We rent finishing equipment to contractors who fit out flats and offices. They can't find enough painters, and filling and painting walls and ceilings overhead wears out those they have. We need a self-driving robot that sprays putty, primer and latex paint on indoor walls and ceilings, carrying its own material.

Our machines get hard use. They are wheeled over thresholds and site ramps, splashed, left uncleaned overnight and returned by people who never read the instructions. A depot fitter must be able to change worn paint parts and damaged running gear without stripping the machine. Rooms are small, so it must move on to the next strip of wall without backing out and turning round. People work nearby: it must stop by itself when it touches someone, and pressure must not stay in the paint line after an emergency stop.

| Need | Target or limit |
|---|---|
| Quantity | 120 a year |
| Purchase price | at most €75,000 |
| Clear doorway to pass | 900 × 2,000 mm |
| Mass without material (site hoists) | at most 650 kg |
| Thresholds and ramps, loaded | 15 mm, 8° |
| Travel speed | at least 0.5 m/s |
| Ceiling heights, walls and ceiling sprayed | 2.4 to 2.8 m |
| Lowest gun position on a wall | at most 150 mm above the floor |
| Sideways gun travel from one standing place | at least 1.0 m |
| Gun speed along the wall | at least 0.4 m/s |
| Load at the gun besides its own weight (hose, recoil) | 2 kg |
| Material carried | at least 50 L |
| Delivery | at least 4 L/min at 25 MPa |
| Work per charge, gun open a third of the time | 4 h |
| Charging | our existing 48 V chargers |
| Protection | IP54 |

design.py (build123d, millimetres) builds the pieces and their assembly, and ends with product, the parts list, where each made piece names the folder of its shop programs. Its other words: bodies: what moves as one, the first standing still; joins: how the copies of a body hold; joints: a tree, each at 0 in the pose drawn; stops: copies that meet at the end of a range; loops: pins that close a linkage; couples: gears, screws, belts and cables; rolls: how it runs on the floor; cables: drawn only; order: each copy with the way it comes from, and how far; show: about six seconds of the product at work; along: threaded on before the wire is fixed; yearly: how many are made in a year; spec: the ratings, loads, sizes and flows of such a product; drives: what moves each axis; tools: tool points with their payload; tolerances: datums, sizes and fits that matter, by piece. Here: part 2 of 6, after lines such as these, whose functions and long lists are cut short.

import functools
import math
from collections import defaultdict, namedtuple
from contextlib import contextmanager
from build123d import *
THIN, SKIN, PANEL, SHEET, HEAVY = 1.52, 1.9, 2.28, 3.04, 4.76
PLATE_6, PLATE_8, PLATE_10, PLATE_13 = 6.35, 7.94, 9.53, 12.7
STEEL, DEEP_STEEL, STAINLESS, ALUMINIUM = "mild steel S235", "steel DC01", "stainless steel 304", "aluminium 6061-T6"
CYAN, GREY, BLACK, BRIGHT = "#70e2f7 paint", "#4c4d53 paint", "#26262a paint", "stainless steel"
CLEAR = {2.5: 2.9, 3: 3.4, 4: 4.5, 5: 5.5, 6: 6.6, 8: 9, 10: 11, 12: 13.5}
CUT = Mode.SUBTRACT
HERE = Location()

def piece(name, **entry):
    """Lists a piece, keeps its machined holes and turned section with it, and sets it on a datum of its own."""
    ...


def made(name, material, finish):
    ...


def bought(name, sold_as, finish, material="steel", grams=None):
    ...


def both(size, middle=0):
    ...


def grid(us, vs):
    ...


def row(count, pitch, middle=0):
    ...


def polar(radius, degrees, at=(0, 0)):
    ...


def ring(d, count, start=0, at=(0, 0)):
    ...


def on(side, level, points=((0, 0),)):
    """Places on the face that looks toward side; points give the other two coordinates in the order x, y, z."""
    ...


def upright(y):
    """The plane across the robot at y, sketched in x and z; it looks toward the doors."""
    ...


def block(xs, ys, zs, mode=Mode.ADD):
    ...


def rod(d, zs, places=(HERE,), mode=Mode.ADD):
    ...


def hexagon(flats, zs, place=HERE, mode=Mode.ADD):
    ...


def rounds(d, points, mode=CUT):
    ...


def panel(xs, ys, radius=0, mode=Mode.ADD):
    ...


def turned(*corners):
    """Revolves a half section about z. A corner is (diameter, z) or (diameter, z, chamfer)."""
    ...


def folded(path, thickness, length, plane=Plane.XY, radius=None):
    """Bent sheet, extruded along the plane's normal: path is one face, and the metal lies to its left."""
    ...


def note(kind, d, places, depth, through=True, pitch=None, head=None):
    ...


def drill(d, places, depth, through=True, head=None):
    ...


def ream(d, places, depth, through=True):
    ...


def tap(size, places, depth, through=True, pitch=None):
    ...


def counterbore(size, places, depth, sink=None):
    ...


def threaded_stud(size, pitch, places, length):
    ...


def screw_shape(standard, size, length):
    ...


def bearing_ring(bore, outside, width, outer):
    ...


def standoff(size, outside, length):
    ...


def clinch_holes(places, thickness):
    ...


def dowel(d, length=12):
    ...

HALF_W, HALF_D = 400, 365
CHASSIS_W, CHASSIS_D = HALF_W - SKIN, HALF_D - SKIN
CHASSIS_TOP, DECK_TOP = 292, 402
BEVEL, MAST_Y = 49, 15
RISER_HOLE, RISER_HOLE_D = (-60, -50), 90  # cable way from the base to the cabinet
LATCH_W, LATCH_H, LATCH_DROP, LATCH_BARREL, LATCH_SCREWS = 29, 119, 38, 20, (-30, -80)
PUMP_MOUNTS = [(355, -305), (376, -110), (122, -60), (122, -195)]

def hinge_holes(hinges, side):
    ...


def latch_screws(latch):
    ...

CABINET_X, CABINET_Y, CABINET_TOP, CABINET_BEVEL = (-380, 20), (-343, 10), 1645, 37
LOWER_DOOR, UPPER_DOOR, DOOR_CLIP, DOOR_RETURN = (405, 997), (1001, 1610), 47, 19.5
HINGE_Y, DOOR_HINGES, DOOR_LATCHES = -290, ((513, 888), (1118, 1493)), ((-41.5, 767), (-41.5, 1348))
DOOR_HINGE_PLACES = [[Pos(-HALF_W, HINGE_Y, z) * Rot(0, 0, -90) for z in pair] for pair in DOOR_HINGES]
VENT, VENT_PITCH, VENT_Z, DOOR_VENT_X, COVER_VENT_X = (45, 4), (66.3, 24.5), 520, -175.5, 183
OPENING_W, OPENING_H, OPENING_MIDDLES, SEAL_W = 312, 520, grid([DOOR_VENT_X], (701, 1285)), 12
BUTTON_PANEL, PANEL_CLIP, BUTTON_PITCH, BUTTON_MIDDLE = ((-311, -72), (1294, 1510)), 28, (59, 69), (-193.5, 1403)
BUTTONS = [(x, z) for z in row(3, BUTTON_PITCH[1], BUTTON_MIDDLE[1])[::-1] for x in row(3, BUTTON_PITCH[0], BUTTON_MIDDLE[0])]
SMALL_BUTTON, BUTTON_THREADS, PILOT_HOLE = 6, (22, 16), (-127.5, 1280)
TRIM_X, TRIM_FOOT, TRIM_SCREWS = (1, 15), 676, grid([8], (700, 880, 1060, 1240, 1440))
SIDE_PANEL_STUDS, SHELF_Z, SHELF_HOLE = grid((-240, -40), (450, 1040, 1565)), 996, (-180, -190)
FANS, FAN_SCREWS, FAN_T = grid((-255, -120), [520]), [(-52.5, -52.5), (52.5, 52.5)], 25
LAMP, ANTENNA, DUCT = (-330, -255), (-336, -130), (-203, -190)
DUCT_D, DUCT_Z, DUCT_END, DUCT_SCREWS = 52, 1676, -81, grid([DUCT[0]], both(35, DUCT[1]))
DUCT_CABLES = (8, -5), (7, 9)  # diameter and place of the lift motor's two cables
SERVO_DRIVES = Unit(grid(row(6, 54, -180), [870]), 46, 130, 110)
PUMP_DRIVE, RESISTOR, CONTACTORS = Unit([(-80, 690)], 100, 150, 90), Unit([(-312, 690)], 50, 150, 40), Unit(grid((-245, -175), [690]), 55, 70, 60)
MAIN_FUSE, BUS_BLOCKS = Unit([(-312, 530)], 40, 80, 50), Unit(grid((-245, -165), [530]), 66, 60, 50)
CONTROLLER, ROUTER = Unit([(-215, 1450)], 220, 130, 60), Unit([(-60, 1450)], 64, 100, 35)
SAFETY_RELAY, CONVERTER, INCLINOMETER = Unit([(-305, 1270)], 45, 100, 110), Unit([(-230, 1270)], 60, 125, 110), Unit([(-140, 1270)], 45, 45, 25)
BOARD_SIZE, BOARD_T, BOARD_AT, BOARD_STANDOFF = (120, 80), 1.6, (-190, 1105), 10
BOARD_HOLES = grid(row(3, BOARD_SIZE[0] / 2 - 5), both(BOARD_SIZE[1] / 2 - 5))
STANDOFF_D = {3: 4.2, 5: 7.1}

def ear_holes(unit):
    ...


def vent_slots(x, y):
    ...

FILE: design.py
@piece("Board standoff", bought=f"STANDOFF M3x{BOARD_STANDOFF}")
def make_board_standoff():
    return standoff(3, STANDOFF_D[3], BOARD_STANDOFF)


@made("Side panel", DEEP_STEEL, CYAN)
def make_side_panel():
    inner, ys, zs = CABINET_X[0] - 0.5, (HINGE_Y + 1, CABINET_Y[1]), (LOWER_DOOR[0], UPPER_DOOR[1])
    with BuildPart() as side:
        folded([(inner, ys[1]), (-HALF_W, ys[1]), (-HALF_W, ys[0]), (inner, ys[0])], SKIN, zs[1] - zs[0] - 4 * SKIN - 2, Plane.XY.offset(zs[0] + 2 * SKIN + 1))
        folded([(inner, zs[1]), (-HALF_W, zs[1]), (-HALF_W, zs[0]), (inner, zs[0])], SKIN, ys[1] - ys[0] - 4 * SKIN - 2, upright(ys[1] - 2 * SKIN - 1))
        rod(STANDOFF_D[5], (-SKIN, 0), on("-x", -HALF_W, SIDE_PANEL_STUDS), CUT)
        clinch_holes(hinge_holes(sum(DOOR_HINGE_PLACES, []), -1), SKIN)
    return side.part


def door(zs, hinges, latch, top_flange_end):
    edge, relief = DOOR_RETURN - HALF_D, 2 * SKIN + 1
    with BuildPart() as leaf:
        folded([(-HALF_W, HINGE_Y - 1), (-HALF_W, BEVEL - HALF_D), (BEVEL - HALF_W, -HALF_D), (0, -HALF_D), (0, edge)], SKIN, zs[1] - zs[0], Plane.XY.offset(zs[0]))
        for z, inward, end in ((zs[0], 1, -10), (zs[1], -1, top_flange_end)):  # stiffening flanges with reliefs
            start = BEVEL - HALF_W + 9
            block((start - SKIN, end + SKIN), (-HALF_D, edge), (z, z + inward * relief), CUT)
            folded([(-HALF_D, z + inward * 10), (-HALF_D, z), (edge, z)][::inward], SKIN, end - start, Plane.YZ.offset(start))
        with BuildSketch(upright(-HALF_D)):
            rounds(LATCH_BARREL + 0.4, [latch], Mode.ADD)
            rounds(CLEAR[4], latch_screws(latch), Mode.ADD)
        extrude(amount=-SKIN, mode=CUT)
        clinch_holes(hinge_holes(hinges, 1), SKIN)
    return leaf.part


def button_holes(y, thickness):
    for k, place in enumerate(on("-y", y, BUTTONS)):
        rod(BUTTON_THREADS[k == SMALL_BUTTON] + 0.3, (-thickness, 0), [place], CUT)


@made("Lower door", DEEP_STEEL, CYAN)
def make_lower_door():
    with BuildPart() as leaf:
        add(door(LOWER_DOOR, DOOR_HINGE_PLACES[0], DOOR_LATCHES[0], -10))
        vent_slots(DOOR_VENT_X, -HALF_D)
    return leaf.part


@made("Upper door", DEEP_STEEL, CYAN)
def make_upper_door():
    top, clear = UPPER_DOOR[1], -2 * SKIN - 0.5
    with BuildPart() as leaf:
        add(door(UPPER_DOOR, DOOR_HINGE_PLACES[1], DOOR_LATCHES[1], -DOOR_CLIP - 8))
        with BuildSketch(upright(-HALF_D)):  # clipped corner
            Polygon((-DOOR_CLIP, top), (clear, top - DOOR_CLIP - clear), (clear, top - DOOR_CLIP), (0, top - DOOR_CLIP), (0, top), align=None)
        extrude(amount=-DOOR_RETURN, mode=CUT)
        button_holes(-HALF_D, SKIN)
        rod(4, (-SKIN, 0), on("-y", -HALF_D, [PILOT_HOLE]), CUT)
    return leaf.part


@made("Button panel", DEEP_STEEL, GREY)
def make_button_panel():
    (left, right), (low, high) = BUTTON_PANEL
    with BuildPart() as plate:
        with BuildSketch(upright(-HALF_D)):
            Polygon((left, low + PANEL_CLIP), (left + PANEL_CLIP, low), (right, low), (right, high - PANEL_CLIP), (right - PANEL_CLIP, high), (left, high), align=None)
        extrude(amount=SKIN)
        button_holes(-HALF_D - SKIN, SKIN)
    return plate.part


@made("Trim", ALUMINIUM, "aluminium")
def make_trim():
    (left, right), top = TRIM_X, UPPER_DOOR[1]
    knee, run = top - DOOR_CLIP, right - left
    with BuildPart() as trim:
        with BuildSketch(upright(CABINET_Y[0])):
            Polygon((left, TRIM_FOOT), (right, TRIM_FOOT), (right, knee), (right - DOOR_CLIP, top), (right - DOOR_CLIP - run, top), (left, knee), align=None)
        extrude(amount=PLATE_10)
        tap(4, on("+y", CABINET_Y[0], TRIM_SCREWS), 5, through=False)
    return trim.part


@bought("Door seal", "self-adhesive hollow door gasket, EPDM 12 x 23, 70 N a metre at 3 mm", "black rubber", "rubber EPDM", 150)
def make_door_seal():
    with BuildPart() as seal:
        with BuildSketch(upright(0)):
            RectangleRounded(OPENING_W + 2 * SEAL_W, OPENING_H + 2 * SEAL_W, 12 + SEAL_W)
            RectangleRounded(OPENING_W, OPENING_H, 12, mode=CUT)
        extrude(amount=HALF_D - SKIN + CABINET_Y[0])
    return seal.part


@bought("Vent mat", "G3 filter mat with a self-adhesive rim", "#2a2b2e rubber", "foam", 15)
def make_vent_mat():
    with BuildPart() as mat:
        block(both(OPENING_W / 2 - 0.5), (0, 10), both(2.5 * VENT_PITCH[1]))
    return mat.part


@bought("Fan mat", "round G3 filter mat with a self-adhesive rim", "#2a2b2e rubber", "foam", 5)
def make_fan_mat():
    with BuildPart() as mat:
        rod(128, (0, 6))
    return mat.part


@bought("Hole plug", "blind rubber grommet for a 4 mm hole", "black rubber", "rubber EPDM")
def make_hole_plug():
    with BuildPart() as plug:
        turned((0, 0.6), (5, 0.6), (5, 0), (4, 0), (4, -SKIN), (5, -SKIN), (3.5, -SKIN - 2), (0, -SKIN - 2))
    return plug.part


def control(bezel_d, height, thread=22, bore=0):
    """A panel control with its bezel on z = 0 and its threaded barrel behind."""
    with BuildPart() as body:
        turned((0, 0), (bezel_d, 0), (bezel_d, height, min(height / 2, 2)), (0, height))
        threaded_stud(thread, 1, [HERE], 16)
        rod(thread - 3, (-34, -16))
        if bore:
            rod(bore, (1, height), mode=CUT)
    return body.part


def dome(d, height, foot=0):
    with BuildPart() as lens:
        with BuildSketch(Plane.XZ):
            with BuildLine():
                Polyline((0, foot + height), (0, 0), (d / 2, 0), *([(d / 2, foot)] if foot else []))
                RadiusArc((d / 2, foot), (0, foot + height), -(d * d / 8 / height + height / 2) * 1.02)
            make_face()
        revolve(axis=Axis.Z)
    return lens.part


@bought("Pilot lamp", "LED pilot lamp 22 mm, white, 24 V 0.5 W", "white plastic", "PC")
def make_pilot_lamp():
    with BuildPart() as lamp:
        add(control(29, 4))
        with Locations((0, 0, 4)):
            add(dome(25, 7))
    return lamp.part


@bought("Stop button", "emergency stop button 22 mm, mushroom 40, two NC contacts, 24 V 3 A", "#f8454a plastic", "PC")
def make_stop_button():
    with BuildPart() as button:
        add(control(28, 16))
        turned((0, 14), (39, 14), (39, 26, 3), (0, 26))
        rod(3, (14, 26), on("+z", 0, ring(40.5, 18)), CUT)
    return button.part


@bought("Selector", "selector switch 22 mm, stainless, 24 V 3 A", "#e6e6e6 paint", STAINLESS, 55)
def make_selector():
    with BuildPart() as selector:
        add(control(30, 5))
        block(both(4), both(12), (5, 16))
    return selector.part


@bought("Start button", "illuminated push button switch 22 mm, green, 24 V 0.5 W", "#e6e6e6 paint", STAINLESS, 45)
def make_start_button():
    return control(28, 4, bore=22)


@bought("Start button lens", "illuminated push button switch 22 mm, green, 24 V 0.5 W", "#2ce86b plastic", "PC")
def make_start_button_lens():
    return dome(22, 1, 3)


@bought("Buzzer", "panel buzzer 22 mm, 24 V 1 W", "white plastic", "PC")
def make_buzzer():
    with BuildPart() as buzzer:
        add(control(33, 9))
        rod(2.5, (6, 9), on("+z", 0, [(0, 0), *ring(8, 6), *ring(16, 10)]), CUT)
    return buzzer.part


@bought("Reset button", "push button switch 16 mm, stainless, 24 V 2 A", "#e6e6e6 paint", STAINLESS, 25)
def make_reset_button():
    with BuildPart() as button:
        add(control(19, 3, BUTTON_THREADS[1], bore=11))
        rod(8, (0, 4))
    return button.part


def lock_nut(size, pitch=1):
    with BuildPart() as nut:
        hexagon(size + 4, (0, 4))
        tap(size, on("+z", 4), 4, pitch=pitch)
    return nut.part


@bought("Panel nut", "panel lock nut M22 x 1", "nickel", "brass")
def make_panel_nut():
    return lock_nut(BUTTON_THREADS[0])


@bought("Sealing nut", "sealing lock nut M22 x 1, stainless", BRIGHT, STAINLESS)
def make_sealing_nut():
    return lock_nut(BUTTON_THREADS[0])


@bought("Small panel nut", "panel lock nut M16 x 1", "nickel", "brass")
def make_small_panel_nut():
    return lock_nut(BUTTON_THREADS[1])


@bought("Signal lamp", "LED dome signal lamp 52 mm, 24 V 2 W", "chrome", "aluminium", 120)
def make_signal_lamp():
    return control(52, 18)


@bought("Signal lamp dome", "LED dome signal lamp 52 mm, 24 V 2 W", "#2ce86b plastic", "PC", 20)
def make_signal_lamp_dome():
    return dome(52, 25, 2)


@bought("Antenna", "Wi-Fi and 4G antenna, through-panel", "#d4d5d8 plastic", "ASA", 150)
def make_antenna():
    with BuildPart() as antenna:
        add(control(56, 9))
        turned((0, 9), (40, 9), (40, 97, 5), (0, 97))
        block((0, 50), both(12), (2, 6))
    return antenna.part


@bought("Duct", "flanged conduit elbow 52 mm with a sealing end", "#35363b plastic", "PA6")
def make_duct():
    rise = DUCT_Z - CABINET_TOP
    with BuildPart() as duct:
        with BuildSketch():
            panel((-40, 32), both(43), 6)
            Circle(DUCT_D / 2 - 3, mode=CUT)
        extrude(amount=4)
        with BuildLine(Plane.XZ) as path:
            bend = JernArc((0, 0), (0, 1), rise, -90)
            Line(bend @ 1, (DUCT_END - DUCT[0], rise))
        for d, mode in ((DUCT_D, Mode.ADD), (DUCT_D - 6, CUT)):
            with BuildSketch():
                Circle(d / 2)
            sweep(path=path.line, mode=mode)
        rod(DUCT_D - 3, (-3, 0), on("+x", DUCT_END - DUCT[0], [(0, rise)]))
        for d, aside in DUCT_CABLES:
            rod(d + 0.4, (-3, 0), on("+x", DUCT_END - DUCT[0], [(aside, rise - 8)]), CUT)
        drill(CLEAR[4], on("+z", 4, [(x - DUCT[0], y - DUCT[1]) for x, y in DUCT_SCREWS]), 4)
    return duct.part


@bought("Fan", "fan 120 x 25, 24 V 4 W, with finger guard", "black plastic", "PBT-GF30", 180)
def make_fan():
    with BuildPart() as fan:
        with BuildSketch():
            RectangleRounded(120, 120, 6)
            Circle(57, mode=CUT)
            Circle(22)
            with PolarLocations(39, 24):
                Rectangle(40, 3)
        extrude(amount=FAN_T)
        drill(CLEAR[4], on("+z", FAN_T, FAN_SCREWS), FAN_T)
    return fan.part


@bought("Cable gland", "cable gland M20 x 1.5, IP68, with an insert to suit its cable", "black plastic", "PA6")
def make_cable_gland():
    with BuildPart() as gland:
        threaded_stud(20, 1.5, [HERE], 7)
        hexagon(24, (0, 4))
        turned((0, 4), (22, 4), (22, 19, 3), (0, 19))
        rod(12.4, (-7, 19), mode=CUT)
    return gland.part


@bought("Gland nut", "lock nut M20 x 1.5", "black plastic", "PA6")
def make_gland_nut():
    return lock_nut(20, 1.5)


@bought("Riser bush", "rubber cable bush for a 90 mm hole", "black rubber", "rubber EPDM")
def make_riser_bush():
    with BuildPart() as bush:
        turned((80, 3), (100, 3), (100, 0), (RISER_HOLE_D + 0.8, 0), (RISER_HOLE_D + 0.8, -PLATE_13, 1), (80, -PLATE_13))
    return bush.part


def cased(unit, fins=0):
    """A panel-mounted unit with its back on y = 0, two fixing ears and a raised front."""
    with BuildPart() as case:
        block(both(unit.w / 2), (8 - unit.d, 0), both(unit.h / 2))
        block(both(unit.w / 2 - 6), (-unit.d, 0), both(unit.h / 2 - 8))
        block(both(9), (-2, 0), both(unit.h / 2 + 14))
        for y in row(fins, 8, -unit.d / 2 + 6) if fins else ():
            for s in (1, -1):
                block((s * unit.w / 2, s * (unit.w / 2 - 5)), both(2, y), both(unit.h / 2), CUT)
        drill(CLEAR[4], on("-y", -2, ear_holes(unit)), 2)
    return case.part


@bought("Servo drive", "two-axis servo drive 48 V, 2 x 25 A, 60 A peak, CAN, brake outputs, safe torque off", "#30343a paint", "aluminium", 900)
def make_servo_drive():
    return cased(SERVO_DRIVES, 6)


@bought("Pump drive", "servo drive 48 V 100 A, 220 A peak, CAN, brake chopper, safe torque off", "#30343a paint", "aluminium", 2200)
def make_pump_drive():
    return cased(PUMP_DRIVE, 6)


@bought("Braking resistor", "braking resistor 3 ohm 300 W, aluminium clad", "aluminium", "aluminium", 600)
def make_braking_resistor():
    return cased(RESISTOR, 2)


@bought("Contactor", "DC contactor 150 A, coil 24 V 2 W, with precharge and mirror contact", "black plastic", "PA6", 450)
def make_contactor():
    return cased(CONTACTORS)


@bought("Main fuse", "two-pole fuse switch disconnector 80 V 150 A", "#c0281e plastic", "PA6", 300)
def make_main_fuse():
    return cased(MAIN_FUSE)


@bought("Bus block", "two-pole power distribution terminal block 160 A with a fuse for each branch", "#8d9299 plastic", "PA6", 350)
def make_bus_block():
    return cased(BUS_BLOCKS)


@bought("Controller", "fanless controller computer 24 V 45 W, CAN and Ethernet", "#3c4654 paint", "aluminium", 2100)
def make_controller():
    return cased(CONTROLLER, 4)


@bought("Router", "radio router and Ethernet switch 24 V 6 W", "#8d9299 plastic", "ABS", 250)
def make_router():
    return cased(ROUTER)


@bought("Safety relay", "two-channel safety relay 24 V 3 W with five inputs", "#f0c419 plastic", "PA6", 300)
def make_safety_relay():
    return cased(SAFETY_RELAY)


@bought("Converter", "DC/DC converter 48 V to 24 V 10 A", "aluminium", "aluminium", 950)
def make_converter():
    return cased(CONVERTER, 6)


@bought("Inclinometer", "two-axis inclination sensor 24 V 1 W, CAN", "#d9791e plastic", "PA6", 120)
def make_inclinometer():
    return cased(INCLINOMETER)


@made("IO board", "FR4", "green plastic")
def make_io_board():  # drives lamps, buzzer and fans, and reads the panel
    with BuildPart() as board:
        with BuildSketch():
            Rectangle(*BOARD_SIZE)
            rounds(3.2, BOARD_HOLES)
        extrude(amount=BOARD_T)
    return board.part


# ================================================================ hopper and hood
COVER_Z, COVER_LEFT, COVER_PEAK, COVER_SCREW_Z = (405, 641), 6, (57, 688), (425, 618)
STAND_POST, STAND_TOP, COVER_NOTCH = 20, 634, (COVER_LEFT, 416)
COVER_SCREW_X, COVER_SCREW_Y = (33, 212, 339), (-300, 0)
STAND_FRONT = [(x, STAND_POST / 2 - CHASSIS_D) for x in COVER_SCREW_X]
STAND_SIDE, STAND_REAR = [(CHASSIS_W - STAND_POST / 2, y) for y in COVER_SCREW_Y], (33, 0)
STAND_POSTS = [Pos(*p) * Rot(0, 0, -90) for p in STAND_FRONT[1:]] + [Pos(*p) for p in (*STAND_SIDE, STAND_REAR)]
STAND_SCREWS = [*STAND_FRONT[::2], *STAND_SIDE, STAND_REAR]
COVER_SCREWS = on("-y", -HALF_D, grid(COVER_SCREW_X, COVER_SCREW_Z)) + on("+x", HALF_W, grid(COVER_SCREW_Y, COVER_SCREW_Z))
HOPPER, HOPPER_D, HOPPER_Z = (218, -180), 370, (651, 1382)
HOPPER_BORE, RING_BORE, RING_SCREWS = HOPPER_D - 2 * THIN, 296, ring(330, 4, 45)
SIGHT_W, SIGHT_Z = 12, (775, 1260)
CONE_FOOT, CONE_RISE, CONE_RIM, CONE_FLAT, OUTLET_BORE = 662, 86, 12, 70, 18
OUTLET_END, OUTLET_COLLAR = CONE_FOOT - 62, 28
BYPASS_PORT, SPOT_FACE = on("+y", 19, [(0, -OUTLET_COLLAR / 2 - 1)])[0], 24
HOOD_X, HOOD_TOP, HOOD_BEVEL, HOOD_REAR = both(178.5, HOPPER[0]), 1575, 20, -28
HOOD_FLOOR, HOOD_WALL_TOP, FLAP_FOOT, FLAP_HALF = HOPPER_Z[1] + SKIN, HOOD_TOP - SKIN, 1411, 158
FLAP_LID, HOOD_ROOF, HOOD_LIP_Y, HOOD_LIP_H = -220, (-217, -112), -52, 35
GRIP_SLOT, GRIP_Z, SILL_SLOTS = (264, 14.5), 1539.5, grid((-150, -127, 127, 150), [1389])
FLAP_HINGES = [Pos(x, -HALF_D, FLAP_FOOT) * Rot(0, -90, 0) for x in both(138, HOPPER[0])]
RETURN_HOLE, LEVEL_SENSOR = (140, -75), (295, -85)
FILLER, FILLER_D = (HOPPER[0], HOPPER[1] - 38), 210  # wide enough for an arm and a brush
CORNER_POST_X, CORNER_NOTCH = (-25, 7), (36, (490, 576))  # from its screws; the notch's width and centres


@made("Hopper post", STEEL, GREY)
def make_hopper_post():
    with BuildPart() as post:
        block(both(STAND_POST / 2), both(STAND_POST / 2), (DECK_TOP, STAND_TOP))
        tap(6, on("+z", STAND_TOP), 10, through=False)
        tap(4, on("+x", STAND_POST / 2, grid([0], COVER_SCREW_Z)), 8, through=False)
    return post.part


@made("Corner post", STEEL, GREY)
def make_corner_post():  # its notch lets the pump's head out to the front
    width, centres = CORNER_NOTCH
    with BuildPart() as post:
        block(CORNER_POST_X, both(STAND_POST / 2), (DECK_TOP, STAND_TOP))
        with BuildSketch(Plane.XZ):
            with Locations((CORNER_POST_X[1], sum(centres) / 2)):
                SlotCenterToCenter(centres[1] - centres[0], width, rotation=90)
        extrude(amount=STAND_POST, both=True, mode=CUT)
        tap(6, on("+z", STAND_TOP), 10, through=False)
        tap(4, on("-y", -STAND_POST / 2, grid([0], COVER_SCREW_Z)), 8, through=False)
    return post.part


@made("Pump cover", DEEP_STEEL, CYAN)
def make_pump_cover():
    (low, high), (foot, peak) = COVER_Z, COVER_PEAK
    with BuildPart() as cover:
        folded([(COVER_LEFT, -HALF_D), (HALF_W - BEVEL, -HALF_D), (HALF_W, BEVEL - HALF_D), (HALF_W, MAST_Y)], SKIN, high - low, Plane.XY.offset(low))
        with BuildSketch(upright(-HALF_D)):
            Polygon((COVER_LEFT, high), (foot, high), (COVER_LEFT + 2, peak), (COVER_LEFT, peak), align=None)
        extrude(amount=-SKIN)
        vent_slots(COVER_VENT_X, -HALF_D)
        rod(8, (-SKIN, 0), on("-y", -HALF_D, [COVER_NOTCH]), CUT)
        rod(CLEAR[4] + 0.5, (-SKIN, 0), COVER_SCREWS, CUT)
    return cover.part


@made("Hopper plate", STEEL, GREY)
def make_hopper_plate():
    left, right, front, rear = CABINET_X[1] + 2, CHASSIS_W - 0.5, 0.5 - CHASSIS_D, MAST_Y - 2
    with BuildPart() as plate:
        with BuildSketch(Plane.XY.offset(STAND_TOP)):
            Polygon((left, front), (right - BEVEL, front), (right, front + BEVEL), (right, rear), (left, rear), align=None)
            rounds(180, [HOPPER])
            rounds(CLEAR[8] + 0.5, [(HOPPER[0] + x, HOPPER[1] + y) for x, y in RING_SCREWS])
        extrude(amount=PLATE_6)
        drill(CLEAR[6] + 0.9, on("+z", STAND_TOP + PLATE_6, STAND_SCREWS), PLATE_6)
    return plate.part


@made("Hopper foot", STAINLESS, BRIGHT)
def make_hopper_foot():
    with BuildPart() as foot:
        turned((CLEAR[8], STAND_TOP + PLATE_6), (24, STAND_TOP + PLATE_6, 0.5), (24, HOPPER_Z[0], 0.5), (CLEAR[8], HOPPER_Z[0]))
    return foot.part


@made("Hopper shell", STAINLESS, "#3f4046 paint")
def make_hopper_shell():
    with BuildPart() as shell:
        turned((HOPPER_BORE, HOPPER_Z[0]), (HOPPER_D, HOPPER_Z[0]), (HOPPER_D, HOPPER_Z[1]), (HOPPER_BORE, HOPPER_Z[1]))
        block(both(SIGHT_W / 2), (-HOPPER_D, 0), SIGHT_Z, CUT)
    return shell.part


@bought("Sight strip", "level sight strip, tinted polycarbonate, 485 x 12", "#70e2f7 plastic", "PC")
def make_sight_strip():
    with BuildPart() as strip:
        for d, half, zs in ((HOPPER_D, SIGHT_W / 2 - 0.1, (SIGHT_Z[0] + 0.1, SIGHT_Z[1] - 0.1)), (HOPPER_BORE - 0.1, SIGHT_W, (SIGHT_Z[0] - 6, SIGHT_Z[1] + 6))):
            with BuildSketch(Plane.XY.offset(zs[0])):
                Circle(d / 2)
                Circle(HOPPER_BORE / 2 - 3, mode=CUT)
                panel(both(half), (-HOPPER_D, 0), mode=Mode.INTERSECT)
            extrude(amount=zs[1] - zs[0])
    return strip.part


CONE_BEND = 8  # inside radius at foot and rim
CONE_OUTSIDE = [(OUTLET_BORE / 2 + 2, 0), (CONE_FLAT / 2, 0), (HOPPER_BORE / 2 - 0.1, CONE_RISE), (HOPPER_BORE / 2 - 0.1, CONE_RISE + CONE_RIM)]


@made("Hopper cone", STAINLESS, BRIGHT)
def make_hopper_cone():
    with BuildPart() as strip:
        folded(CONE_OUTSIDE, THIN, 1, Plane.XZ, radius=CONE_BEND)
    with BuildPart() as cone:
        revolve(strip.faces().sort_by(Axis.Y)[-1], Axis.Z)
    return cone.part


@made("Hopper ring", STAINLESS, BRIGHT)
def make_hopper_ring():
    with BuildPart() as flange:
        turned((RING_BORE, 0), (HOPPER_BORE - 0.2, 0), (HOPPER_BORE - 0.2, PLATE_10), (RING_BORE, PLATE_10))
        tap(8, on("+z", PLATE_10, RING_SCREWS), PLATE_10)
    return flange.part


@made("Hopper outlet", STAINLESS, BRIGHT)
def make_hopper_outlet():  # a barb for 25 mm hose, and a port for the pump's bypass
    end = OUTLET_END - CONE_FOOT
    with BuildPart() as outlet:
        turned((OUTLET_BORE, end), (25, end, 1.5), (25, end + 8), (23, end + 8), (23, end + 12), (25, end + 12), (25, -OUTLET_COLLAR), (46, -OUTLET_COLLAR, 0.5), (46, 0),
               (OUTLET_BORE + 3.8, 0), (OUTLET_BORE + 3.8, THIN), (OUTLET_BORE, THIN))
        rod(SPOT_FACE, (0, 4), [BYPASS_PORT], CUT)
        tap(14, [BYPASS_PORT], 15, pitch=1.5)
    return outlet.part


@made("Hood floor", STAINLESS, CYAN)
def make_hood_floor():
    (left, right), front, corner = HOOD_X, SHEET - HALF_D, HOOD_BEVEL - SHEET
    with BuildPart() as floor:
        with BuildSketch(Plane.XY.offset(HOPPER_Z[1])):
            Polygon((left, front + corner), (left + corner, front), (right - corner, front), (right, front + corner), (right, HOOD_REAR + 6), (left, HOOD_REAR + 6), align=None)
            rounds(FILLER_D, [FILLER])
            rounds(CLEAR[8] + 0.5, [(HOPPER[0] + x, HOPPER[1] + y) for x, y in RING_SCREWS])
            rounds(20.3, [RETURN_HOLE])
            rounds(22.3, [LEVEL_SENSOR])
        extrude(amount=SKIN)
    return floor.part


@piece("Hood screw, thread lock", bought="ISO7380 M8x10", finish=BRIGHT, material="stainless steel A2")
def make_hood_screw():  # stands in the paint
    return screw_shape("ISO7380", 8, 10)


@bought("Strainer", "paint strainer basket 200 mm, 30 mesh, stainless", BRIGHT, STAINLESS, 260)
def make_strainer():
    wall, depth = FILLER_D - 2, 60
    with BuildPart() as basket:
        turned((0, -depth), (wall - 16, -depth), (wall, 0), (wall + 18, 0), (wall + 18, 3, 1), (wall - 2, 3), (wall - 2, 0), (wall - 18, 1 - depth), (0, 1 - depth))
        with BuildSketch(Plane.XY.offset(-depth)):
            with GridLocations(46, 12, 3, 9):
                SlotOverall(42, 8)
        extrude(amount=1, mode=CUT)
    return basket.part


@bought("Strainer lid", "plug lid 206 mm with a knob, vented", "white plastic", "PP")
def make_strainer_lid():
    plug = FILLER_D - 8
    with BuildPart() as lid:
        turned((0, 0), (plug - 4, 0), (plug - 4, -10), (plug, -10, 1), (plug, 0), (plug + 24, 0), (plug + 24, 2), (16, 2), (16, 16), (32, 20), (32, 26, 2), (0, 26))
        rod(2, (0, 2), [Pos(40, 0)], CUT)
    return lid.part


HOOD_SIDES = [HERE, Pos(2 * HOPPER[0], 0, HOOD_FLOOR + HOOD_WALL_TOP) * Rot(0, 180, 0)]


@made("Hood side", STAINLESS, CYAN)
def make_hood_side():
    left = HOOD_X[0]
    with BuildPart() as side:
        folded([(left, HOOD_REAR), (left, HOOD_BEVEL - HALF_D), (left + HOOD_BEVEL - 1.2, 1.2 - HALF_D)], SKIN, HOOD_WALL_TOP - HOOD_FLOOR, Plane.XY.offset(HOOD_FLOOR))
    return side.part


@made("Hood sill", STAINLESS, CYAN)
def make_hood_sill():
    with BuildPart() as sill:
        with BuildSketch(upright(-HALF_D)):
            panel(both(FLAP_HALF, HOPPER[0]), (HOPPER_Z[1], FLAP_FOOT - 0.5))
            with Locations(*((HOPPER[0] + x, z) for x, z in SILL_SLOTS)):
                SlotOverall(9, 4, mode=CUT)
        extrude(amount=-SHEET)
        clinch_holes(hinge_holes(FLAP_HINGES, -1), SHEET)
    return sill.part


@made("Hood roof", STAINLESS, CYAN)
def make_hood_roof():
    with BuildPart() as roof:
        block(HOOD_X, HOOD_ROOF, (HOOD_WALL_TOP, HOOD_TOP))
    return roof.part


@made("Hood lip", STAINLESS, CYAN)
def make_hood_lip():  # keeps what is poured in off the mast
    with BuildPart() as lip:
        block((HOOD_X[0] + SKIN, HOOD_X[1] - SKIN), (HOOD_LIP_Y, HOOD_LIP_Y + SKIN), (HOOD_FLOOR, HOOD_FLOOR + HOOD_LIP_H))
    return lip.part


@made("Flap", STAINLESS, CYAN)
def make_flap():  # its lid lies on the hood's sides; it swings forward for filling
    left, right = both(FLAP_HALF, HOPPER[0])
    with BuildPart() as flap:
        folded([(FLAP_LID, HOOD_TOP), (-HALF_D, HOOD_TOP), (-HALF_D, FLAP_FOOT + 0.5)], SKIN, 2 * FLAP_HALF, Plane.YZ.offset(left))
        with BuildSketch(Plane.XY.offset(HOOD_WALL_TOP)):
            Polygon((left, 6 - HALF_D), (right, 6 - HALF_D), (HOOD_X[1], HOOD_BEVEL + 6 - HALF_D), (HOOD_X[1], FLAP_LID), (HOOD_X[0], FLAP_LID), (HOOD_X[0], HOOD_BEVEL + 6 - HALF_D), align=None)
        extrude(amount=SKIN)
        with BuildSketch(upright(-HALF_D)):
            with Locations((HOPPER[0], GRIP_Z)):
                SlotOverall(*GRIP_SLOT)
        extrude(amount=-SKIN, mode=CUT)
        clinch_holes(hinge_holes(FLAP_HINGES, 1), SKIN)
    return flap.part


@bought("Level sensor", "ultrasonic level sensor M22, 24 V 1 W", "#d9791e plastic", "PBT-GF30", 70)
def make_level_sensor():
    return control(28, 22)


# ================================================================ plunger pump
# Its frame lies on the crank's axis at the front of the pump plate. Plunger 20 x stroke 50 at 300 rpm gives 4.7 L/min;
# 25 MPa asks 7.9 kN, 203 N m at the peak of the stroke and 99 N m as a root mean square. At the end of the stroke, as drawn,
# the plunger's button stands outside the guide: head, packing and plunger then come off to the front as one
PUMP_AT = (300, -268, 533)
PUMP = Pos(*PUMP_AT)
THROW, ROD_LENGTH, ROD_T, PLUNGER_D, PLUNGER_LENGTH, CROSSHEAD_D, WRIST_D, WRIST_PIN_L = 25, 95, 24, 20, 105, 50, 20, 45
WRIST_X, PUMP_DEPTH = -THROW - ROD_LENGTH, 66
PLUNGER_AXIS = Pos(0, -PUMP_DEPTH / 2) * Rot(0, 90, 0)  # z runs from the head to the crank
CRANK_AXIS, CRANK_D, CRANK_T, CRANK_SPIGOT = Rot(90, 0, 0), 100, 19, 50  # z runs to the front
CRANK_SCREWS, CRANK_DOWEL = ring(80, 6, 180)[1:], polar(40, 30)  # flange ISO 9409-1-80-6-M8; the pin stands over the sixth hole
ROD_Z, PIN_D, BIG_END_D, BIG_END_W, BUSH_D = both(ROD_T / 2, PUMP_DEPTH / 2), 25, 52, 23, 26
BIG_END_SEAT = BIG_END_D - 0.03  # N7
CROSSHEAD_X, ROD_SLOT, ROD_SLOT_DEPTH = (WRIST_X - 37, WRIST_X + 16), ROD_T + 0.6, 35.5
WRIST_SET_SCREW = on("+z", CROSSHEAD_X[1], [(0, 17.5)])[0]
BUTTON_X, BUTTON_T, BUTTON_NECK, TEE_SLOT = CROSSHEAD_X[0] + 10, 5.9, 12, (12.7, 22, 6)  # the slot's neck, width and height
HEAD_DOWELS, NIPPLE, PUMP_RIB = grid([-197], both(26)), on("-x", -42, [(0, -106)])[0], 45
PUMP_PILOT, PUMP_FLANGE, PUMP_MOTOR_SCREWS, PUMP_MOTOR_FRAME, PUMP_MOTOR_LENGTH = 140, (179, 10), ring(168, 12), 130, 325
PUMP_BOX = (-85, 21, -243)  # the middle of the terminal box's face
GUIDE_X, GUIDE_HALF, GUIDE_SCREWS, HEAD_X, HEAD_SCREWS = (-141, -64), 42, grid((-126, -86), both(33)), (-268, -168), grid((-212, -182), both(26))
HEAD_HALF, HEAD_BORE, VALVE_X, VALVE_THREAD, GLAND_THREAD, PACKING_D, PACKING_X = 35, 87, -238, 27, 36, 30, (-200, -186)
VALVE_ENDS, VALVE_LENGTH, VALVE_BALL, VALVE_BORE, SEAT_BORE, SEAT_Z, VALVE_LIFT, SEAL_T = 14, 40, 16, 20, 12, (10, 15), 3, 2
BALL_Z = SEAT_Z[1] + math.sqrt(VALVE_BALL**2 - SEAT_BORE**2) / 2
MOUNT_HEIGHT, PORT_CORES, VALVE_FLATS = 20, (16.5, 18), 34
PUMP_FOOT_Z = (DECK_TOP + MOUNT_HEIGHT, DECK_TOP + MOUNT_HEIGHT + PLATE_10)
VALVES = [PUMP * Pos(VALVE_X, -PUMP_DEPTH / 2, z) for z in (-HEAD_HALF - SEAL_T - VALVE_LENGTH + VALVE_ENDS, HEAD_HALF + SEAL_T - VALVE_ENDS)]
INLET_TURN, ELBOW_RISE, ELBOW_TAIL = 42, 33, 45
DAMPER, DAMPER_PORT_Z, DAMPER_TAIL = (150, -116), 17.5, 48
DAMPER_FOOT, DAMPER_SCREWS = Pos(*DAMPER, PUMP_FOOT_Z[1]), grid([DAMPER[0]], both(60, DAMPER[1]))
DAMPER_PORTS = on("-y", -22, [(0, 36)]) + on("+y", 22, [(0, 36)])  # for the transducer and the bypass valve
PORT_SEAL_T, BYPASS_TAIL = 1.5, (28, 18)  # the tail's end, from the valve's axis and its seat
# A motor of 12.7 N m behind 10:1. The gearhead's tapered rollers are the crank's main bearing: 8.5 kN and 390 N m at relief pressure
PUMP_GEARMOTOR = "servo gearmotor 48 V 4 kW, 120 N m at its output, planetary gearhead size 140 with a flange on tapered rollers for 12 kN and 1000 N m, encoder, IP65"
PUMP_MOUNT = "rubber mount 30 x 20 with an M8 stud and an M8 hole"
BIG_END = "sealed spherical roller bearing 25 x 52 x 23, C 49 kN"  # 6.5 kN as a mean at 300 rpm: 46000 hours


@bought("Pump mount stud", PUMP_MOUNT, "zinc steel")
def make_pump_mount_stud():
    with BuildPart() as stud:
        rod(30, (0, 2))
        threaded_stud(8, 1.25, [HERE], 10)
    return stud.part


@bought("Pump mount", PUMP_MOUNT, "black rubber", "rubber NR")
def make_pump_mount():
    with BuildPart() as mount:
        turned((0, 2), (30, 2), (30, MOUNT_HEIGHT - 2), (13, MOUNT_HEIGHT - 2), (13, MOUNT_HEIGHT - 12), (0, MOUNT_HEIGHT - 12))
    return mount.part


@bought("Pump mount nut", PUMP_MOUNT, "zinc steel")
def make_pump_mount_nut():
    with BuildPart() as nut:
        rod(30, (MOUNT_HEIGHT - 2, MOUNT_HEIGHT))
        rod(13, (MOUNT_HEIGHT - 12, MOUNT_HEIGHT))
        tap(8, on("+z", MOUNT_HEIGHT), 12)
    return nut.part


@made("Pump foot", STEEL, BLACK)
def make_pump_foot():
    with BuildPart() as foot:
        with BuildSketch(Plane.XY.offset(PUMP_FOOT_Z[0])) as outline:
            Polygon((105, -282), (338, -282), (338, -322), (372, -322), (372, -282), (392, -282), (392, -42), (105, -42), align=None)
            fillet(outline.vertices(), 6)
            panel((200, 340), (-225, -85), 20, CUT)
        extrude(amount=PLATE_10)
        drill(CLEAR[8], on("+z", PUMP_FOOT_Z[1], PUMP_MOUNTS), PLATE_10)
        tap(8, on("+z", PUMP_FOOT_Z[1], DAMPER_SCREWS), PLATE_10)
    return foot.part


@made("Pump plate", STEEL, BLACK)
def make_pump_plate():
    foot = PUMP_FOOT_Z[1] - PUMP_AT[2]
    with BuildPart() as plate:
        with BuildSketch(upright(0)):
            Polygon((-140, foot), (92, foot), (92, 92), (-92, 92), (-142, 42), (-224, 42), (-224, -42), (-140, -42), align=None)
            Circle(PUMP_PILOT / 2 + 0.2, mode=CUT)
        extrude(amount=-PLATE_13)
        tap(6, on("-y", 0, PUMP_MOTOR_SCREWS), PLATE_13)
        tap(8, on("-y", 0, GUIDE_SCREWS + HEAD_SCREWS), PLATE_13)
        ream(10, on("-y", 0, HEAD_DOWELS), PLATE_13)
    return plate.part

@made("Pump rib", STEEL, BLACK)
def make_pump_rib():  # keeps the plate straight under the plunger's 8.5 kN
    back = PLATE_13 + PUMP_RIB
    with BuildPart() as rib:
        with BuildSketch(Plane.XY.offset(-PLATE_13 / 2)):
            Polygon((-222, PLATE_13), (-94, PLATE_13), (-94, back - 20), (-114, back), (-182, back), (-222, back - 30), align=None)
        extrude(amount=PLATE_13)
    return rib.part


@piece("Head dowel", bought="ISO2338 10x70")
def make_head_dowel():
    return dowel(10, 70)


@piece("Crank dowel", bought="ISO2338 8x16")
def make_crank_dowel():
    return dowel(8, 16)


@bought("Pump motor", PUMP_GEARMOTOR, "#2a2b2e paint", "aluminium", 24000)
def make_pump_motor():
    face, half, (flange_d, flange_t), (box_x, box_y, box_z) = -PLATE_13, PUMP_MOTOR_FRAME / 2, PUMP_FLANGE, PUMP_BOX
    with BuildPart() as motor:
        rod(PUMP_MOTOR_FRAME, (face - 105, face))
        with BuildSketch(Plane.XY.offset(face - 105)) as section:
            Rectangle(PUMP_MOTOR_FRAME + 2, PUMP_MOTOR_FRAME + 2)
            chamfer(section.vertices(), 16)
        extrude(amount=105 - PUMP_MOTOR_LENGTH)
        block((box_x, -half), both(13, box_y), both(36, box_z))  # terminal box
        rod(flange_d, (face - flange_t, face))
        rod(PUMP_PILOT, (face, -2))
        rod(CRANK_D + 0.2, (face - 10.1, 0), mode=CUT)
        drill(CLEAR[6], on("+z", face, PUMP_MOTOR_SCREWS), flange_t)
    return motor.part


@bought("Pump motor flange", PUMP_GEARMOTOR, "steel")
def make_pump_motor_flange():
    with BuildPart() as flange:
        turned((0, -PLATE_13 - 10), (CRANK_D, -PLATE_13 - 10), (CRANK_D, 0, 0.5), (CRANK_SPIGOT, 0, 0.5), (CRANK_SPIGOT, -6), (0, -6))
        tap(8, on("+z", 0, CRANK_SCREWS), 16)
        rod(8, (-8, 0), on("+z", 0, [CRANK_DOWEL]), CUT)
    return flange.part


@made("Crank", "alloy steel 42CrMo4", "blackened steel")
def make_crank():  # in one piece with its pin
    pin, shoulder, end = [Pos(-THROW, 0)], ROD_Z[1] - BIG_END_W, ROD_Z[1] - 0.5
    with BuildPart() as crank:
        turned((0, -4), (CRANK_SPIGOT - 0.03, -4, 0.5), (CRANK_SPIGOT - 0.03, 0), (CRANK_D, 0, 0.5), (CRANK_D, CRANK_T), (0, CRANK_T))
        rod(PIN_D + 6, (CRANK_T, shoulder), pin)
        rod(PIN_D + 0.015, (shoulder, end), pin)
        chamfer(crank.edges().group_by(Axis.Z)[-1], 0.8)
        counterbore(8, on("+z", CRANK_T, CRANK_SCREWS), CRANK_T)
        drill(8.2, on("+z", CRANK_T, [CRANK_DOWEL]), CRANK_T)  # the dowel only clocks it: the screws carry 600 N m by friction
        tap(10, on("+z", end, [(-THROW, 0)]), 15, through=False)
    return crank.part


@bought("Crank washer", "ISO7093 M10 wide washer 10.5 x 30 x 2.5", "zinc steel")
def make_crank_washer():
    return standoff(10.5, 30, 2.5)


@made("Connecting rod", "steel C45", "blackened steel")
def make_connecting_rod():
    big_end = [Pos(-THROW, 0)]
    with BuildPart() as link:
        with BuildSketch(Plane.XY.offset(ROD_Z[0])) as outline:
            rounds(BIG_END_D + 18, [(-THROW, 0)], Mode.ADD)
            rounds(BUSH_D + 10, [(WRIST_X, 0)], Mode.ADD)
            panel((WRIST_X, -THROW), both(8))
            fillet(outline.vertices().filter_by(lambda v: abs(abs(v.Y) - 8) < 0.01), 7)
        extrude(amount=ROD_T)
        rod(BIG_END_SEAT, (ROD_Z[1] - BIG_END_W, ROD_Z[1]), big_end, CUT)
        rod(BIG_END_D - 4, ROD_Z, big_end, CUT)
        rod(BUSH_D, ROD_Z, [Pos(WRIST_X, 0)], CUT)
    return link.part


@bought("Big end inner", BIG_END, "steel")
def make_big_end_inner():
    return bearing_ring(PIN_D, BIG_END_D, BIG_END_W, outer=False)


@bought("Big end outer", BIG_END, "steel")
def make_big_end_outer():
    return bearing_ring(PIN_D, BIG_END_D, BIG_END_W, outer=True)


@bought("Wrist bush", "self-lubricating bronze plain bearing bush with graphite plugs, 20 x 26 x 24", "bronze", "phosphor bronze")
def make_wrist_bush():  # bears 17 MPa at 0.05 m/s
    with BuildPart() as bush:
        turned((WRIST_D + 0.04, 0), (BUSH_D + 0.03, 0, 0.5), (BUSH_D + 0.03, ROD_T, 0.5), (WRIST_D + 0.04, ROD_T))
    return bush.part


@bought("Wrist pin", f"ISO8734 parallel pin {WRIST_D} m6 x {WRIST_PIN_L}, hardened and ground", "steel")
def make_wrist_pin():
    return dowel(WRIST_D + 0.015, WRIST_PIN_L)


@piece("Set screw M5x6, thread lock", bought="ISO4026 M5x6", finish="blackened steel")
def make_set_screw():
    with BuildPart() as screw:
        turned((0, -6), (5, -6, 0.6), (5, 0), (0, 0))
        hexagon(2.5, (-2.3, 0), mode=CUT)
    return screw.part


@made("Crosshead", "alloy steel 42CrMo4", "steel")
def make_crosshead():  # its T-slot lets the plunger find the packing's centre
    (front, rear), (neck, width, height) = CROSSHEAD_X, TEE_SLOT
    with BuildPart() as crosshead:
        turned((0, front), (CROSSHEAD_D - 0.05, front, 1), (CROSSHEAD_D - 0.05, rear, 1), (0, rear))
        block(both(CROSSHEAD_D), both(ROD_SLOT / 2), (rear - ROD_SLOT_DEPTH, rear), CUT)
        block(both(neck / 2), both(CROSSHEAD_D), (front, BUTTON_X), CUT)
        block(both(width / 2), both(CROSSHEAD_D), (BUTTON_X - height, BUTTON_X), CUT)
        ream(WRIST_D, on("-y", -CROSSHEAD_D / 2, [(0, WRIST_X)]), CROSSHEAD_D)
        tap(5, [WRIST_SET_SCREW], rear - WRIST_X - WRIST_D / 2 + 0.4)
    return crosshead.part


@made("Plunger", "stainless steel 420", BRIGHT)
def make_plunger():
    tip, neck = BUTTON_X - PLUNGER_LENGTH, (CROSSHEAD_X[0] - 0.5, BUTTON_X - BUTTON_T)
    with BuildPart() as plunger:
        turned((0, tip), (PLUNGER_D, tip, 1.5), (PLUNGER_D, neck[0]), (BUTTON_NECK, neck[0]), (BUTTON_NECK, neck[1]), (PLUNGER_D, neck[1]), (PLUNGER_D, BUTTON_X, 0.5), (0, BUTTON_X))
    return plunger.part


@made("Crosshead guide", "cast iron", "blackened steel")
def make_crosshead_guide():  # in the plunger's frame, where -x is up
    with BuildPart() as guide:
        block(both(GUIDE_HALF), both(PUMP_DEPTH / 2), GUIDE_X)
        rod(CROSSHEAD_D, GUIDE_X, mode=CUT)
        counterbore(8, on("-y", -PUMP_DEPTH / 2, [(z, x) for x, z in GUIDE_SCREWS]), PUMP_DEPTH)
        tap(6, [NIPPLE], 18)
    return guide.part


@bought("Grease nipple", "DIN 71412 grease nipple M6", "zinc steel")
def make_grease_nipple():
    with BuildPart() as nipple:
        threaded_stud(6, 1, [HERE], 6)
        hexagon(7, (0, 3))
        turned((0, 3), (4.5, 3), (4.5, 6), (6.5, 7), (6.5, 10, 1.5), (0, 10))
    return nipple.part


@made("Pump head", STAINLESS, BRIGHT)
def make_pump_head():
    mouth = on("+z", HEAD_X[1])
    with BuildPart() as head:
        block(both(HEAD_HALF), both(PUMP_DEPTH / 2), HEAD_X)
        rod(GLAND_THREAD, (-13, 0), mouth, CUT)
        rod(GLAND_THREAD - 1.5, (-PORT_CORES[0], 0), mouth, CUT)
        note("tap", GLAND_THREAD, mouth, 13, False, 1.5)
        rod(PACKING_D, (PACKING_X[0], HEAD_X[1]), mode=CUT)
        rod(PLUNGER_D + 3, (-HEAD_BORE, 0), mouth, CUT)
        for side, level in (("+x", HEAD_HALF), ("-x", -HEAD_HALF)):  # valve ports
            port = on(side, level, [(0, VALVE_X)])
            rod(VALVE_THREAD, (-14, 0), port, CUT)
            rod(VALVE_THREAD - 1.5, (-PORT_CORES[1], 0), port, CUT)
            note("tap", VALVE_THREAD, port, 14, False, 1.5)
            drill(14, port, HEAD_HALF - 5)
        drill(CLEAR[8], on("-y", -PUMP_DEPTH / 2, [(z, x) for x, z in HEAD_SCREWS]), PUMP_DEPTH)
        ream(10.03, on("-y", -PUMP_DEPTH / 2, [(z, x) for x, z in HEAD_DOWELS]), PUMP_DEPTH)
    return head.part


@bought("Packing", "chevron packing set 20 x 30 x 14, polyurethane", "#c8452a rubber", "TPU")
def make_packing():
    with BuildPart() as packing:
        turned((PLUNGER_D - 1.8, PACKING_X[0]), (PACKING_D, PACKING_X[0]), (PACKING_D, PACKING_X[1]), (PLUNGER_D - 1.8, PACKING_X[1]))
    return packing.part


@made("Gland", "phosphor bronze", "bronze")
def make_gland():
    nose, neck, flange, bore = PACKING_X[1], HEAD_X[1] - 11, HEAD_X[1] + 2, PLUNGER_D + 0.1
    with BuildPart() as gland:
        turned((bore, nose), (PACKING_D - 0.1, nose, 0.5), (PACKING_D - 0.1, neck), (GLAND_THREAD, neck, 1), (GLAND_THREAD, flange - 3), (33.6, flange - 3), (33.6, flange),
               (46, flange), (46, flange + 7, 0.5), (bore, flange + 7, 0.5))
        note("male", GLAND_THREAD, on("-z", neck), 10, pitch=1.5)
        drill(4, [Rot(0, 0, a) * p for a in (0, 90, 180, 270) for p in on("+x", 23, [(0, flange + 3.5)])], 6, through=False)  # for a hook spanner
    return gland.part


@made("Valve body", "stainless steel 420", BRIGHT)
def make_valve_body():  # inlet and outlet alike
    top, relief, low, high = VALVE_LENGTH, VALVE_THREAD - 2.4, VALVE_ENDS, VALVE_LENGTH - VALVE_ENDS
    with BuildPart() as body:
        turned((SEAT_BORE, 0), (VALVE_THREAD, 0, 1), (VALVE_THREAD, low - 3), (relief, low - 3), (relief, low), (38, low), (38, high), (relief, high), (relief, high + 3),
               (VALVE_THREAD, high + 3), (VALVE_THREAD, top, 1), (VALVE_BORE, top, 0.4), (VALVE_BORE, SEAT_Z[0]), (SEAT_BORE, SEAT_Z[0]))
        for s in (1, -1):
            block((s * VALVE_FLATS / 2, s * 20), both(20), (low, high), CUT)
        note("male", VALVE_THREAD, on("-z", 0) + on("+z", top), VALVE_ENDS - 3, pitch=1.5)
    return body.part


@piece("Valve ball", bought=f"BALL {VALVE_BALL}", finish=BRIGHT)
def make_valve_ball():
    with BuildPart() as ball:
        Sphere(VALVE_BALL / 2)
    return ball.part


@bought("Valve seat", "tungsten carbide valve seat 12 x 20 x 5, lapped", "blackened steel", "carbide")
def make_valve_seat():
    with BuildPart() as seat:
        turned((SEAT_BORE, SEAT_Z[0]), (VALVE_BORE - 0.05, SEAT_Z[0], 0.4), (VALVE_BORE - 0.05, SEAT_Z[1]), (SEAT_BORE, SEAT_Z[1]))
    return seat.part


@made("Ball guide", STAINLESS, BRIGHT)
def make_ball_guide():  # stops the ball; its collar is shut in between the valve body and the floor of the port
    stop, top = BALL_Z + VALVE_BALL / 2 + VALVE_LIFT, VALVE_LENGTH - VALVE_ENDS + SEAL_T + PORT_CORES[1] - 0.3
    with BuildPart() as guide:
        turned((0, stop), (VALVE_BORE + 0.06, stop, 0.4), (VALVE_BORE + 0.06, VALVE_LENGTH), (24, VALVE_LENGTH), (24, top), (17, top), (17, stop + 3), (0, stop + 3))
        drill(6, on("-z", stop, ring(10.8, 4)), 3)
    return guide.part


@bought("Valve seal", "DIN 7603 copper crush washer 27 x 34 x 2", "copper", "copper")
def make_valve_seal():
    with BuildPart() as seal:
        turned((27.2, 0), (34, 0), (34, SEAL_T), (27.2, SEAL_T))
    return seal.part


def pump_elbow(tail, bore):
    with BuildPart() as elbow:
        hexagon(34, (0, 20))
        rod(tail + 5, (20, ELBOW_RISE + tail / 2 + 1))
        rod(tail, (0, ELBOW_TAIL), on("+x", 0, [(0, ELBOW_RISE)]))
        rod(bore + 1, (0, ELBOW_RISE + bore / 2 + 1), mode=CUT)
        rod(bore, (0, ELBOW_TAIL), on("+x", 0, [(0, ELBOW_RISE)]), CUT)
        tap(VALVE_THREAD, on("-z", 0), PORT_CORES[1], pitch=1.5)
    return elbow.part


@bought("Suction elbow", "swivel elbow M27 x 1.5 with a tail for 25 mm hose, stainless", BRIGHT, STAINLESS)
def make_suction_elbow():
    return pump_elbow(25, OUTLET_BORE)


@bought("Pump elbow", "swivel elbow M27 x 1.5 with hose tail, 35 MPa, stainless", BRIGHT, STAINLESS)
def make_pump_elbow():
    return pump_elbow(20, 12)


@bought("Pulsation damper", "diaphragm pulsation damper 0.5 L, 33 MPa, stainless, with two hose tails and two ports M14 x 1.5", BRIGHT, STAINLESS, 4200)
def make_pulsation_damper():  # charged to 9 MPa, it smooths the plunger's strokes to 2 % either way
    with BuildPart() as damper:
        block(both(15), both(70), (0, 6))
        block(both(25), both(22), (0, 55))
        turned((0, 55), (100, 55, 22), (100, 165, 22), (24, 165), (24, 180, 1), (0, 180))
        rod(18, both(DAMPER_TAIL), on("+x", 0, [(0, DAMPER_PORT_Z)]))
        rod(9, both(DAMPER_TAIL), on("+x", 0, [(0, DAMPER_PORT_Z)]), CUT)
        rod(9, (DAMPER_PORT_Z, 55), mode=CUT)
        rod(8, (-44, 0), DAMPER_PORTS[:1], CUT)
        tap(14, DAMPER_PORTS, 12, pitch=1.5)
        drill(CLEAR[8], on("+z", 6, [(0, y - DAMPER[1]) for _, y in DAMPER_SCREWS]), 6)
    return damper.part


def port_stud(hex_length):
    """Stands on a copper washer at a port M14 x 1.5."""
    threaded_stud(14, 1.5, on("+z", PORT_SEAL_T), 10)
    hexagon(19, (PORT_SEAL_T, hex_length))


@bought("Port seal", "DIN 7603 copper crush washer 14 x 18 x 1.5", "copper", "copper")
def make_port_seal():
    return standoff(14.2, 18, PORT_SEAL_T)


@bought("Pump sensor", "pressure transducer 40 MPa, 24 V 0.5 W, flush diaphragm, M14 x 1.5", BRIGHT, STAINLESS, 80)
def make_pump_sensor():  # the pump's drive holds the pressure by it
    with BuildPart() as sensor:
        port_stud(12)
        turned((0, 12), (18, 12), (18, 38, 2), (12, 38), (12, 46), (0, 46))
    return sensor.part


@bought("Bypass valve", "relief and priming valve 27 MPa with a normally open solenoid 24 V 8 W, M14 x 1.5, swivelling hose tail", BRIGHT, STAINLESS, 260)
def make_bypass_valve():  # lets the pressure go when the safety relay drops
    reach, level = BYPASS_TAIL
    with BuildPart() as valve:
        port_stud(10)
        turned((0, 10), (24, 10), (24, 28), (30, 28), (30, 62, 2), (0, 62))
        rod(12, (0, reach), on("+x", 0, [(0, level)]))
        rod(7, (0, reach), on("+x", 0, [(0, level)]), CUT)
        rod(7, (PORT_SEAL_T - 10, level), mode=CUT)
    return valve.part


# ================================================================ riser, flush valve and filter
RISER, RISER_D, RISER_Z, FLUSH_Z, FLUSH_X, FLUSH_Y = (361, 40), 22, (725, 980), (815, 890), (330, 373), (MAST_Y, 65)  # spout and lever end behind the bumper's face
LEVER_AT, SPOUT_AT = (55, 842), (28, 876)
VALVE_BRACKET_SCREWS, FLUSH_SCREWS = grid([165], (832, 872)), grid([339], (828, 858))
FILTER, FILTER_D, FILTER_Z, CAP_D, CAP_TOP = (213, -34), 56, (1440, 1643), 63.5, 1712
HOSE_CLIP, HOSE_CLIP_SCREW = (397, 40, 566), (379, 566)
FILTER_BORE, FILTER_FLOOR, FILTER_THREAD, FILTER_PLUG = 34, 1462, 36, 14
FILTER_SCREWS, FILTER_BRACKET_SCREWS = grid([0], both(19.5)), grid([165], (1464, 1492))
GAUGE_TURN, SENSOR_PORT_Z, RELIEF_PORT_Z, INLET_PORT_Z, PORT_FLAT = -30, 1621, 1584, 1478, 26
FILTER_PORTS = [Rot(0, 0, a) * on("+x", PORT_FLAT, [(0, z)])[0] for a, z in ((GAUGE_TURN, SENSOR_PORT_Z), (180, SENSOR_PORT_Z), (180, RELIEF_PORT_Z), (0, INLET_PORT_Z))]
HOSE_ELBOW, UNION_NUT, ADAPTER_END = (36, 26), (13, 26), 21  # the elbow's rise and tail; from the port's face
FLUSH_VALVE = "bleed ball valve on a tee 1/2 inch, 35 MPa, stainless, with lever and stops"  # the run is always open: the lever only opens the spout


@made("Valve bracket", STEEL, GREY)
def make_valve_bracket():
    with BuildPart() as bracket:
        with BuildSketch(upright(MAST_Y)):
            panel((150, 356), FLUSH_Z, 6)
            rounds(CLEAR[6], VALVE_BRACKET_SCREWS + FLUSH_SCREWS)
        extrude(amount=PLATE_6)
    return bracket.part


@bought("Flush valve", FLUSH_VALVE, BRIGHT, STAINLESS)
def make_flush_valve():
    with BuildPart() as valve:
        block(FLUSH_X, FLUSH_Y, FLUSH_Z)
        with BuildLine(upright(SPOUT_AT[0])) as spout:
            bend = JernArc((FLUSH_X[1] - 2, SPOUT_AT[1]), (1, 0), 22, 30)
            PolarLine(bend @ 1, 14, 30)
        with BuildSketch(Plane(spout.line @ 0, z_dir=(1, 0, 0))):
            Circle(9.5)
        sweep(path=spout.line)
        mouth = Plane(spout.line @ 1, x_dir=(0, 1, 0), z_dir=spout.line % 1).location
        hexagon(22, (0, 10), mouth)
        rod(10, (0, 10), [mouth], CUT)
        rod(12, FLUSH_Z, [Pos(*RISER)], CUT)
        rod(10.1, (-12.1, 0), on("+x", FLUSH_X[1], [LEVER_AT]), CUT)
        tap(20, on("+z", FLUSH_Z[1], [RISER]) + on("-z", FLUSH_Z[0], [RISER]), 14, pitch=1.5)
        tap(6, on("-y", MAST_Y, FLUSH_SCREWS), 12)
    return valve.part


@bought("Flush lever", FLUSH_VALVE, "#d8d8d8 paint", STAINLESS)
def make_flush_lever():
    (y, z), x = LEVER_AT, FLUSH_X[1] + 0.2
    with BuildPart() as lever:
        with BuildSketch(upright(y + 3)) as outline:
            Polygon((x, z - 22), (x + 13, z - 22), (x + 13, z + 6), (x + 26, z + 16), (x + 26, z + 85), (x + 12, z + 85), (x + 12, z + 19), (x, z + 9), align=None)
            fillet(outline.vertices().group_by(Axis.Y)[0] + outline.vertices().group_by(Axis.Y)[-1], 6)
        extrude(amount=6)
        rod(10, (-12.2, 4), on("+x", x, [LEVER_AT]))
    return lever.part


@bought("Riser pipe", "pipe nipple 22 x 5 with a hexagon, M20 x 1.5 and a hose tail, 35 MPa, stainless", BRIGHT, STAINLESS)
def make_riser_pipe():
    length = RISER_Z[1] - FLUSH_Z[1]
    with BuildPart() as pipe:
        turned((12, PORT_SEAL_T), (RISER_D, PORT_SEAL_T), (RISER_D, length - 8), (17, length), (12, length))
        hexagon(24, (PORT_SEAL_T, 16))
        threaded_stud(20, 1.5, on("+z", PORT_SEAL_T), 13.5)
        rod(12, (-12, 16), mode=CUT)
    return pipe.part


@bought("Riser seal", "DIN 7603 copper crush washer 20 x 24 x 1.5", "copper", "copper")
def make_riser_seal():
    return standoff(20.2, 24, PORT_SEAL_T)


@bought("Hose clip", "hose clip for 15 mm hose, with a foot", "black plastic", "PP")
def make_hose_clip():
    x, y, z = HOSE_CLIP
    face, zs = MAST_Y + PLATE_8 + SHEET, both(8, z)
    with BuildPart() as clip:
        rod(27, zs, [Pos(x, y)])
        block((HOSE_CLIP_SCREW[0] - 5, x + 3), (face, face + 4), zs)
        rod(15.2, zs, [Pos(x, y)], CUT)
        drill(CLEAR[4], on("+y", face + 4, [HOSE_CLIP_SCREW]), 4)
    return clip.part


@made("Filter bracket", STEEL, GREY)
def make_filter_bracket():
    (x, y), top = FILTER, FILTER_Z[0]
    with BuildPart() as bracket:
        folded([(y - 32, top - PLATE_6), (MAST_Y, top - PLATE_6), (MAST_Y, top + 64)], PLATE_6, 92, Plane.YZ.offset(152), radius=6.5)
        rod(26, (top - PLATE_6, top), [Pos(x, y)], CUT)
        drill(CLEAR[5], on("+z", top, [(x + u, y + v) for u, v in FILTER_SCREWS]), PLATE_6)
        rod(CLEAR[6], (-PLATE_6, 0), on("+y", MAST_Y, FILTER_BRACKET_SCREWS), CUT)
    return bracket.part


@made("Filter body", STAINLESS, BRIGHT)
def make_filter_body():
    foot, top = FILTER_Z
    with BuildPart() as body:
        turned((0, foot), (FILTER_D, foot, 1), (FILTER_D, top, 0.5), (42, top), (42, top - SEAL_T), (FILTER_THREAD, top - SEAL_T), (FILTER_THREAD, top - 15), (FILTER_BORE, top - 15), (FILTER_BORE, FILTER_FLOOR), (0, FILTER_FLOOR))
        note("tap", FILTER_THREAD, on("+z", top), 15, False, 2)
        rod(SPOT_FACE, (0, 3), FILTER_PORTS, CUT)
        tap(14, FILTER_PORTS, PORT_FLAT - FILTER_BORE / 2 + 2, pitch=1.5)
        tap(14, on("-z", foot), FILTER_FLOOR - foot, pitch=1.5)
        tap(5, on("-z", foot, FILTER_SCREWS), 12, through=False)
    return body.part


@bought("Filter element", "manifold filter element 26 x 167, 60 mesh, stainless", BRIGHT, STAINLESS, 60)
def make_filter_element():
    top = FILTER_Z[1] - FILTER_PLUG
    with BuildPart() as element:
        turned((20, FILTER_FLOOR), (26, FILTER_FLOOR), (26, top), (20, top))
    return element.part


@piece("Filter seal", bought="ORING 37x2.5")
def make_filter_seal():
    with BuildPart() as seal:
        Torus(19.75, 1.25)
    return seal.part


@made("Filter cap", STAINLESS, BRIGHT)
def make_filter_cap():  # knurled; its spigot grips the element, centres it and lifts it out
    end, seat = FILTER_Z[1] - FILTER_PLUG, FILTER_Z[1]
    with BuildPart() as cap:
        turned((0, end - 10), (20.05, end - 10, 1.5), (20.05, end), (FILTER_THREAD, end, 1.5), (FILTER_THREAD, seat - 3), (33, seat - 3), (33, seat), (CAP_D, seat, 0.5), (CAP_D, CAP_TOP, 0.5), (0, CAP_TOP))
        note("male", FILTER_THREAD, on("-z", end), seat - 3 - end, pitch=2)
        drill(8, on("+z", CAP_TOP, ring(40, 2, 90)), 10, through=False)  # for a pin spanner
    return cap.part


@bought("Port adapter", "stud coupling M14 x 1.5 with a 24 degree cone, 35 MPa, stainless", BRIGHT, STAINLESS)
def make_port_adapter():
    with BuildPart() as adapter:
        port_stud(10)
        threaded_stud(14, 1.5, on("-z", 10), ADAPTER_END - 10)
        rod(8, (PORT_SEAL_T - 10, ADAPTER_END), mode=CUT)
    return adapter.part


def union_nut():
    """Turns on its fitting, and draws the fitting's cone and O-ring into an adapter."""
    hexagon(19, UNION_NUT)
    tap(14, on("-z", UNION_NUT[0]), ADAPTER_END - UNION_NUT[0], pitch=1.5)
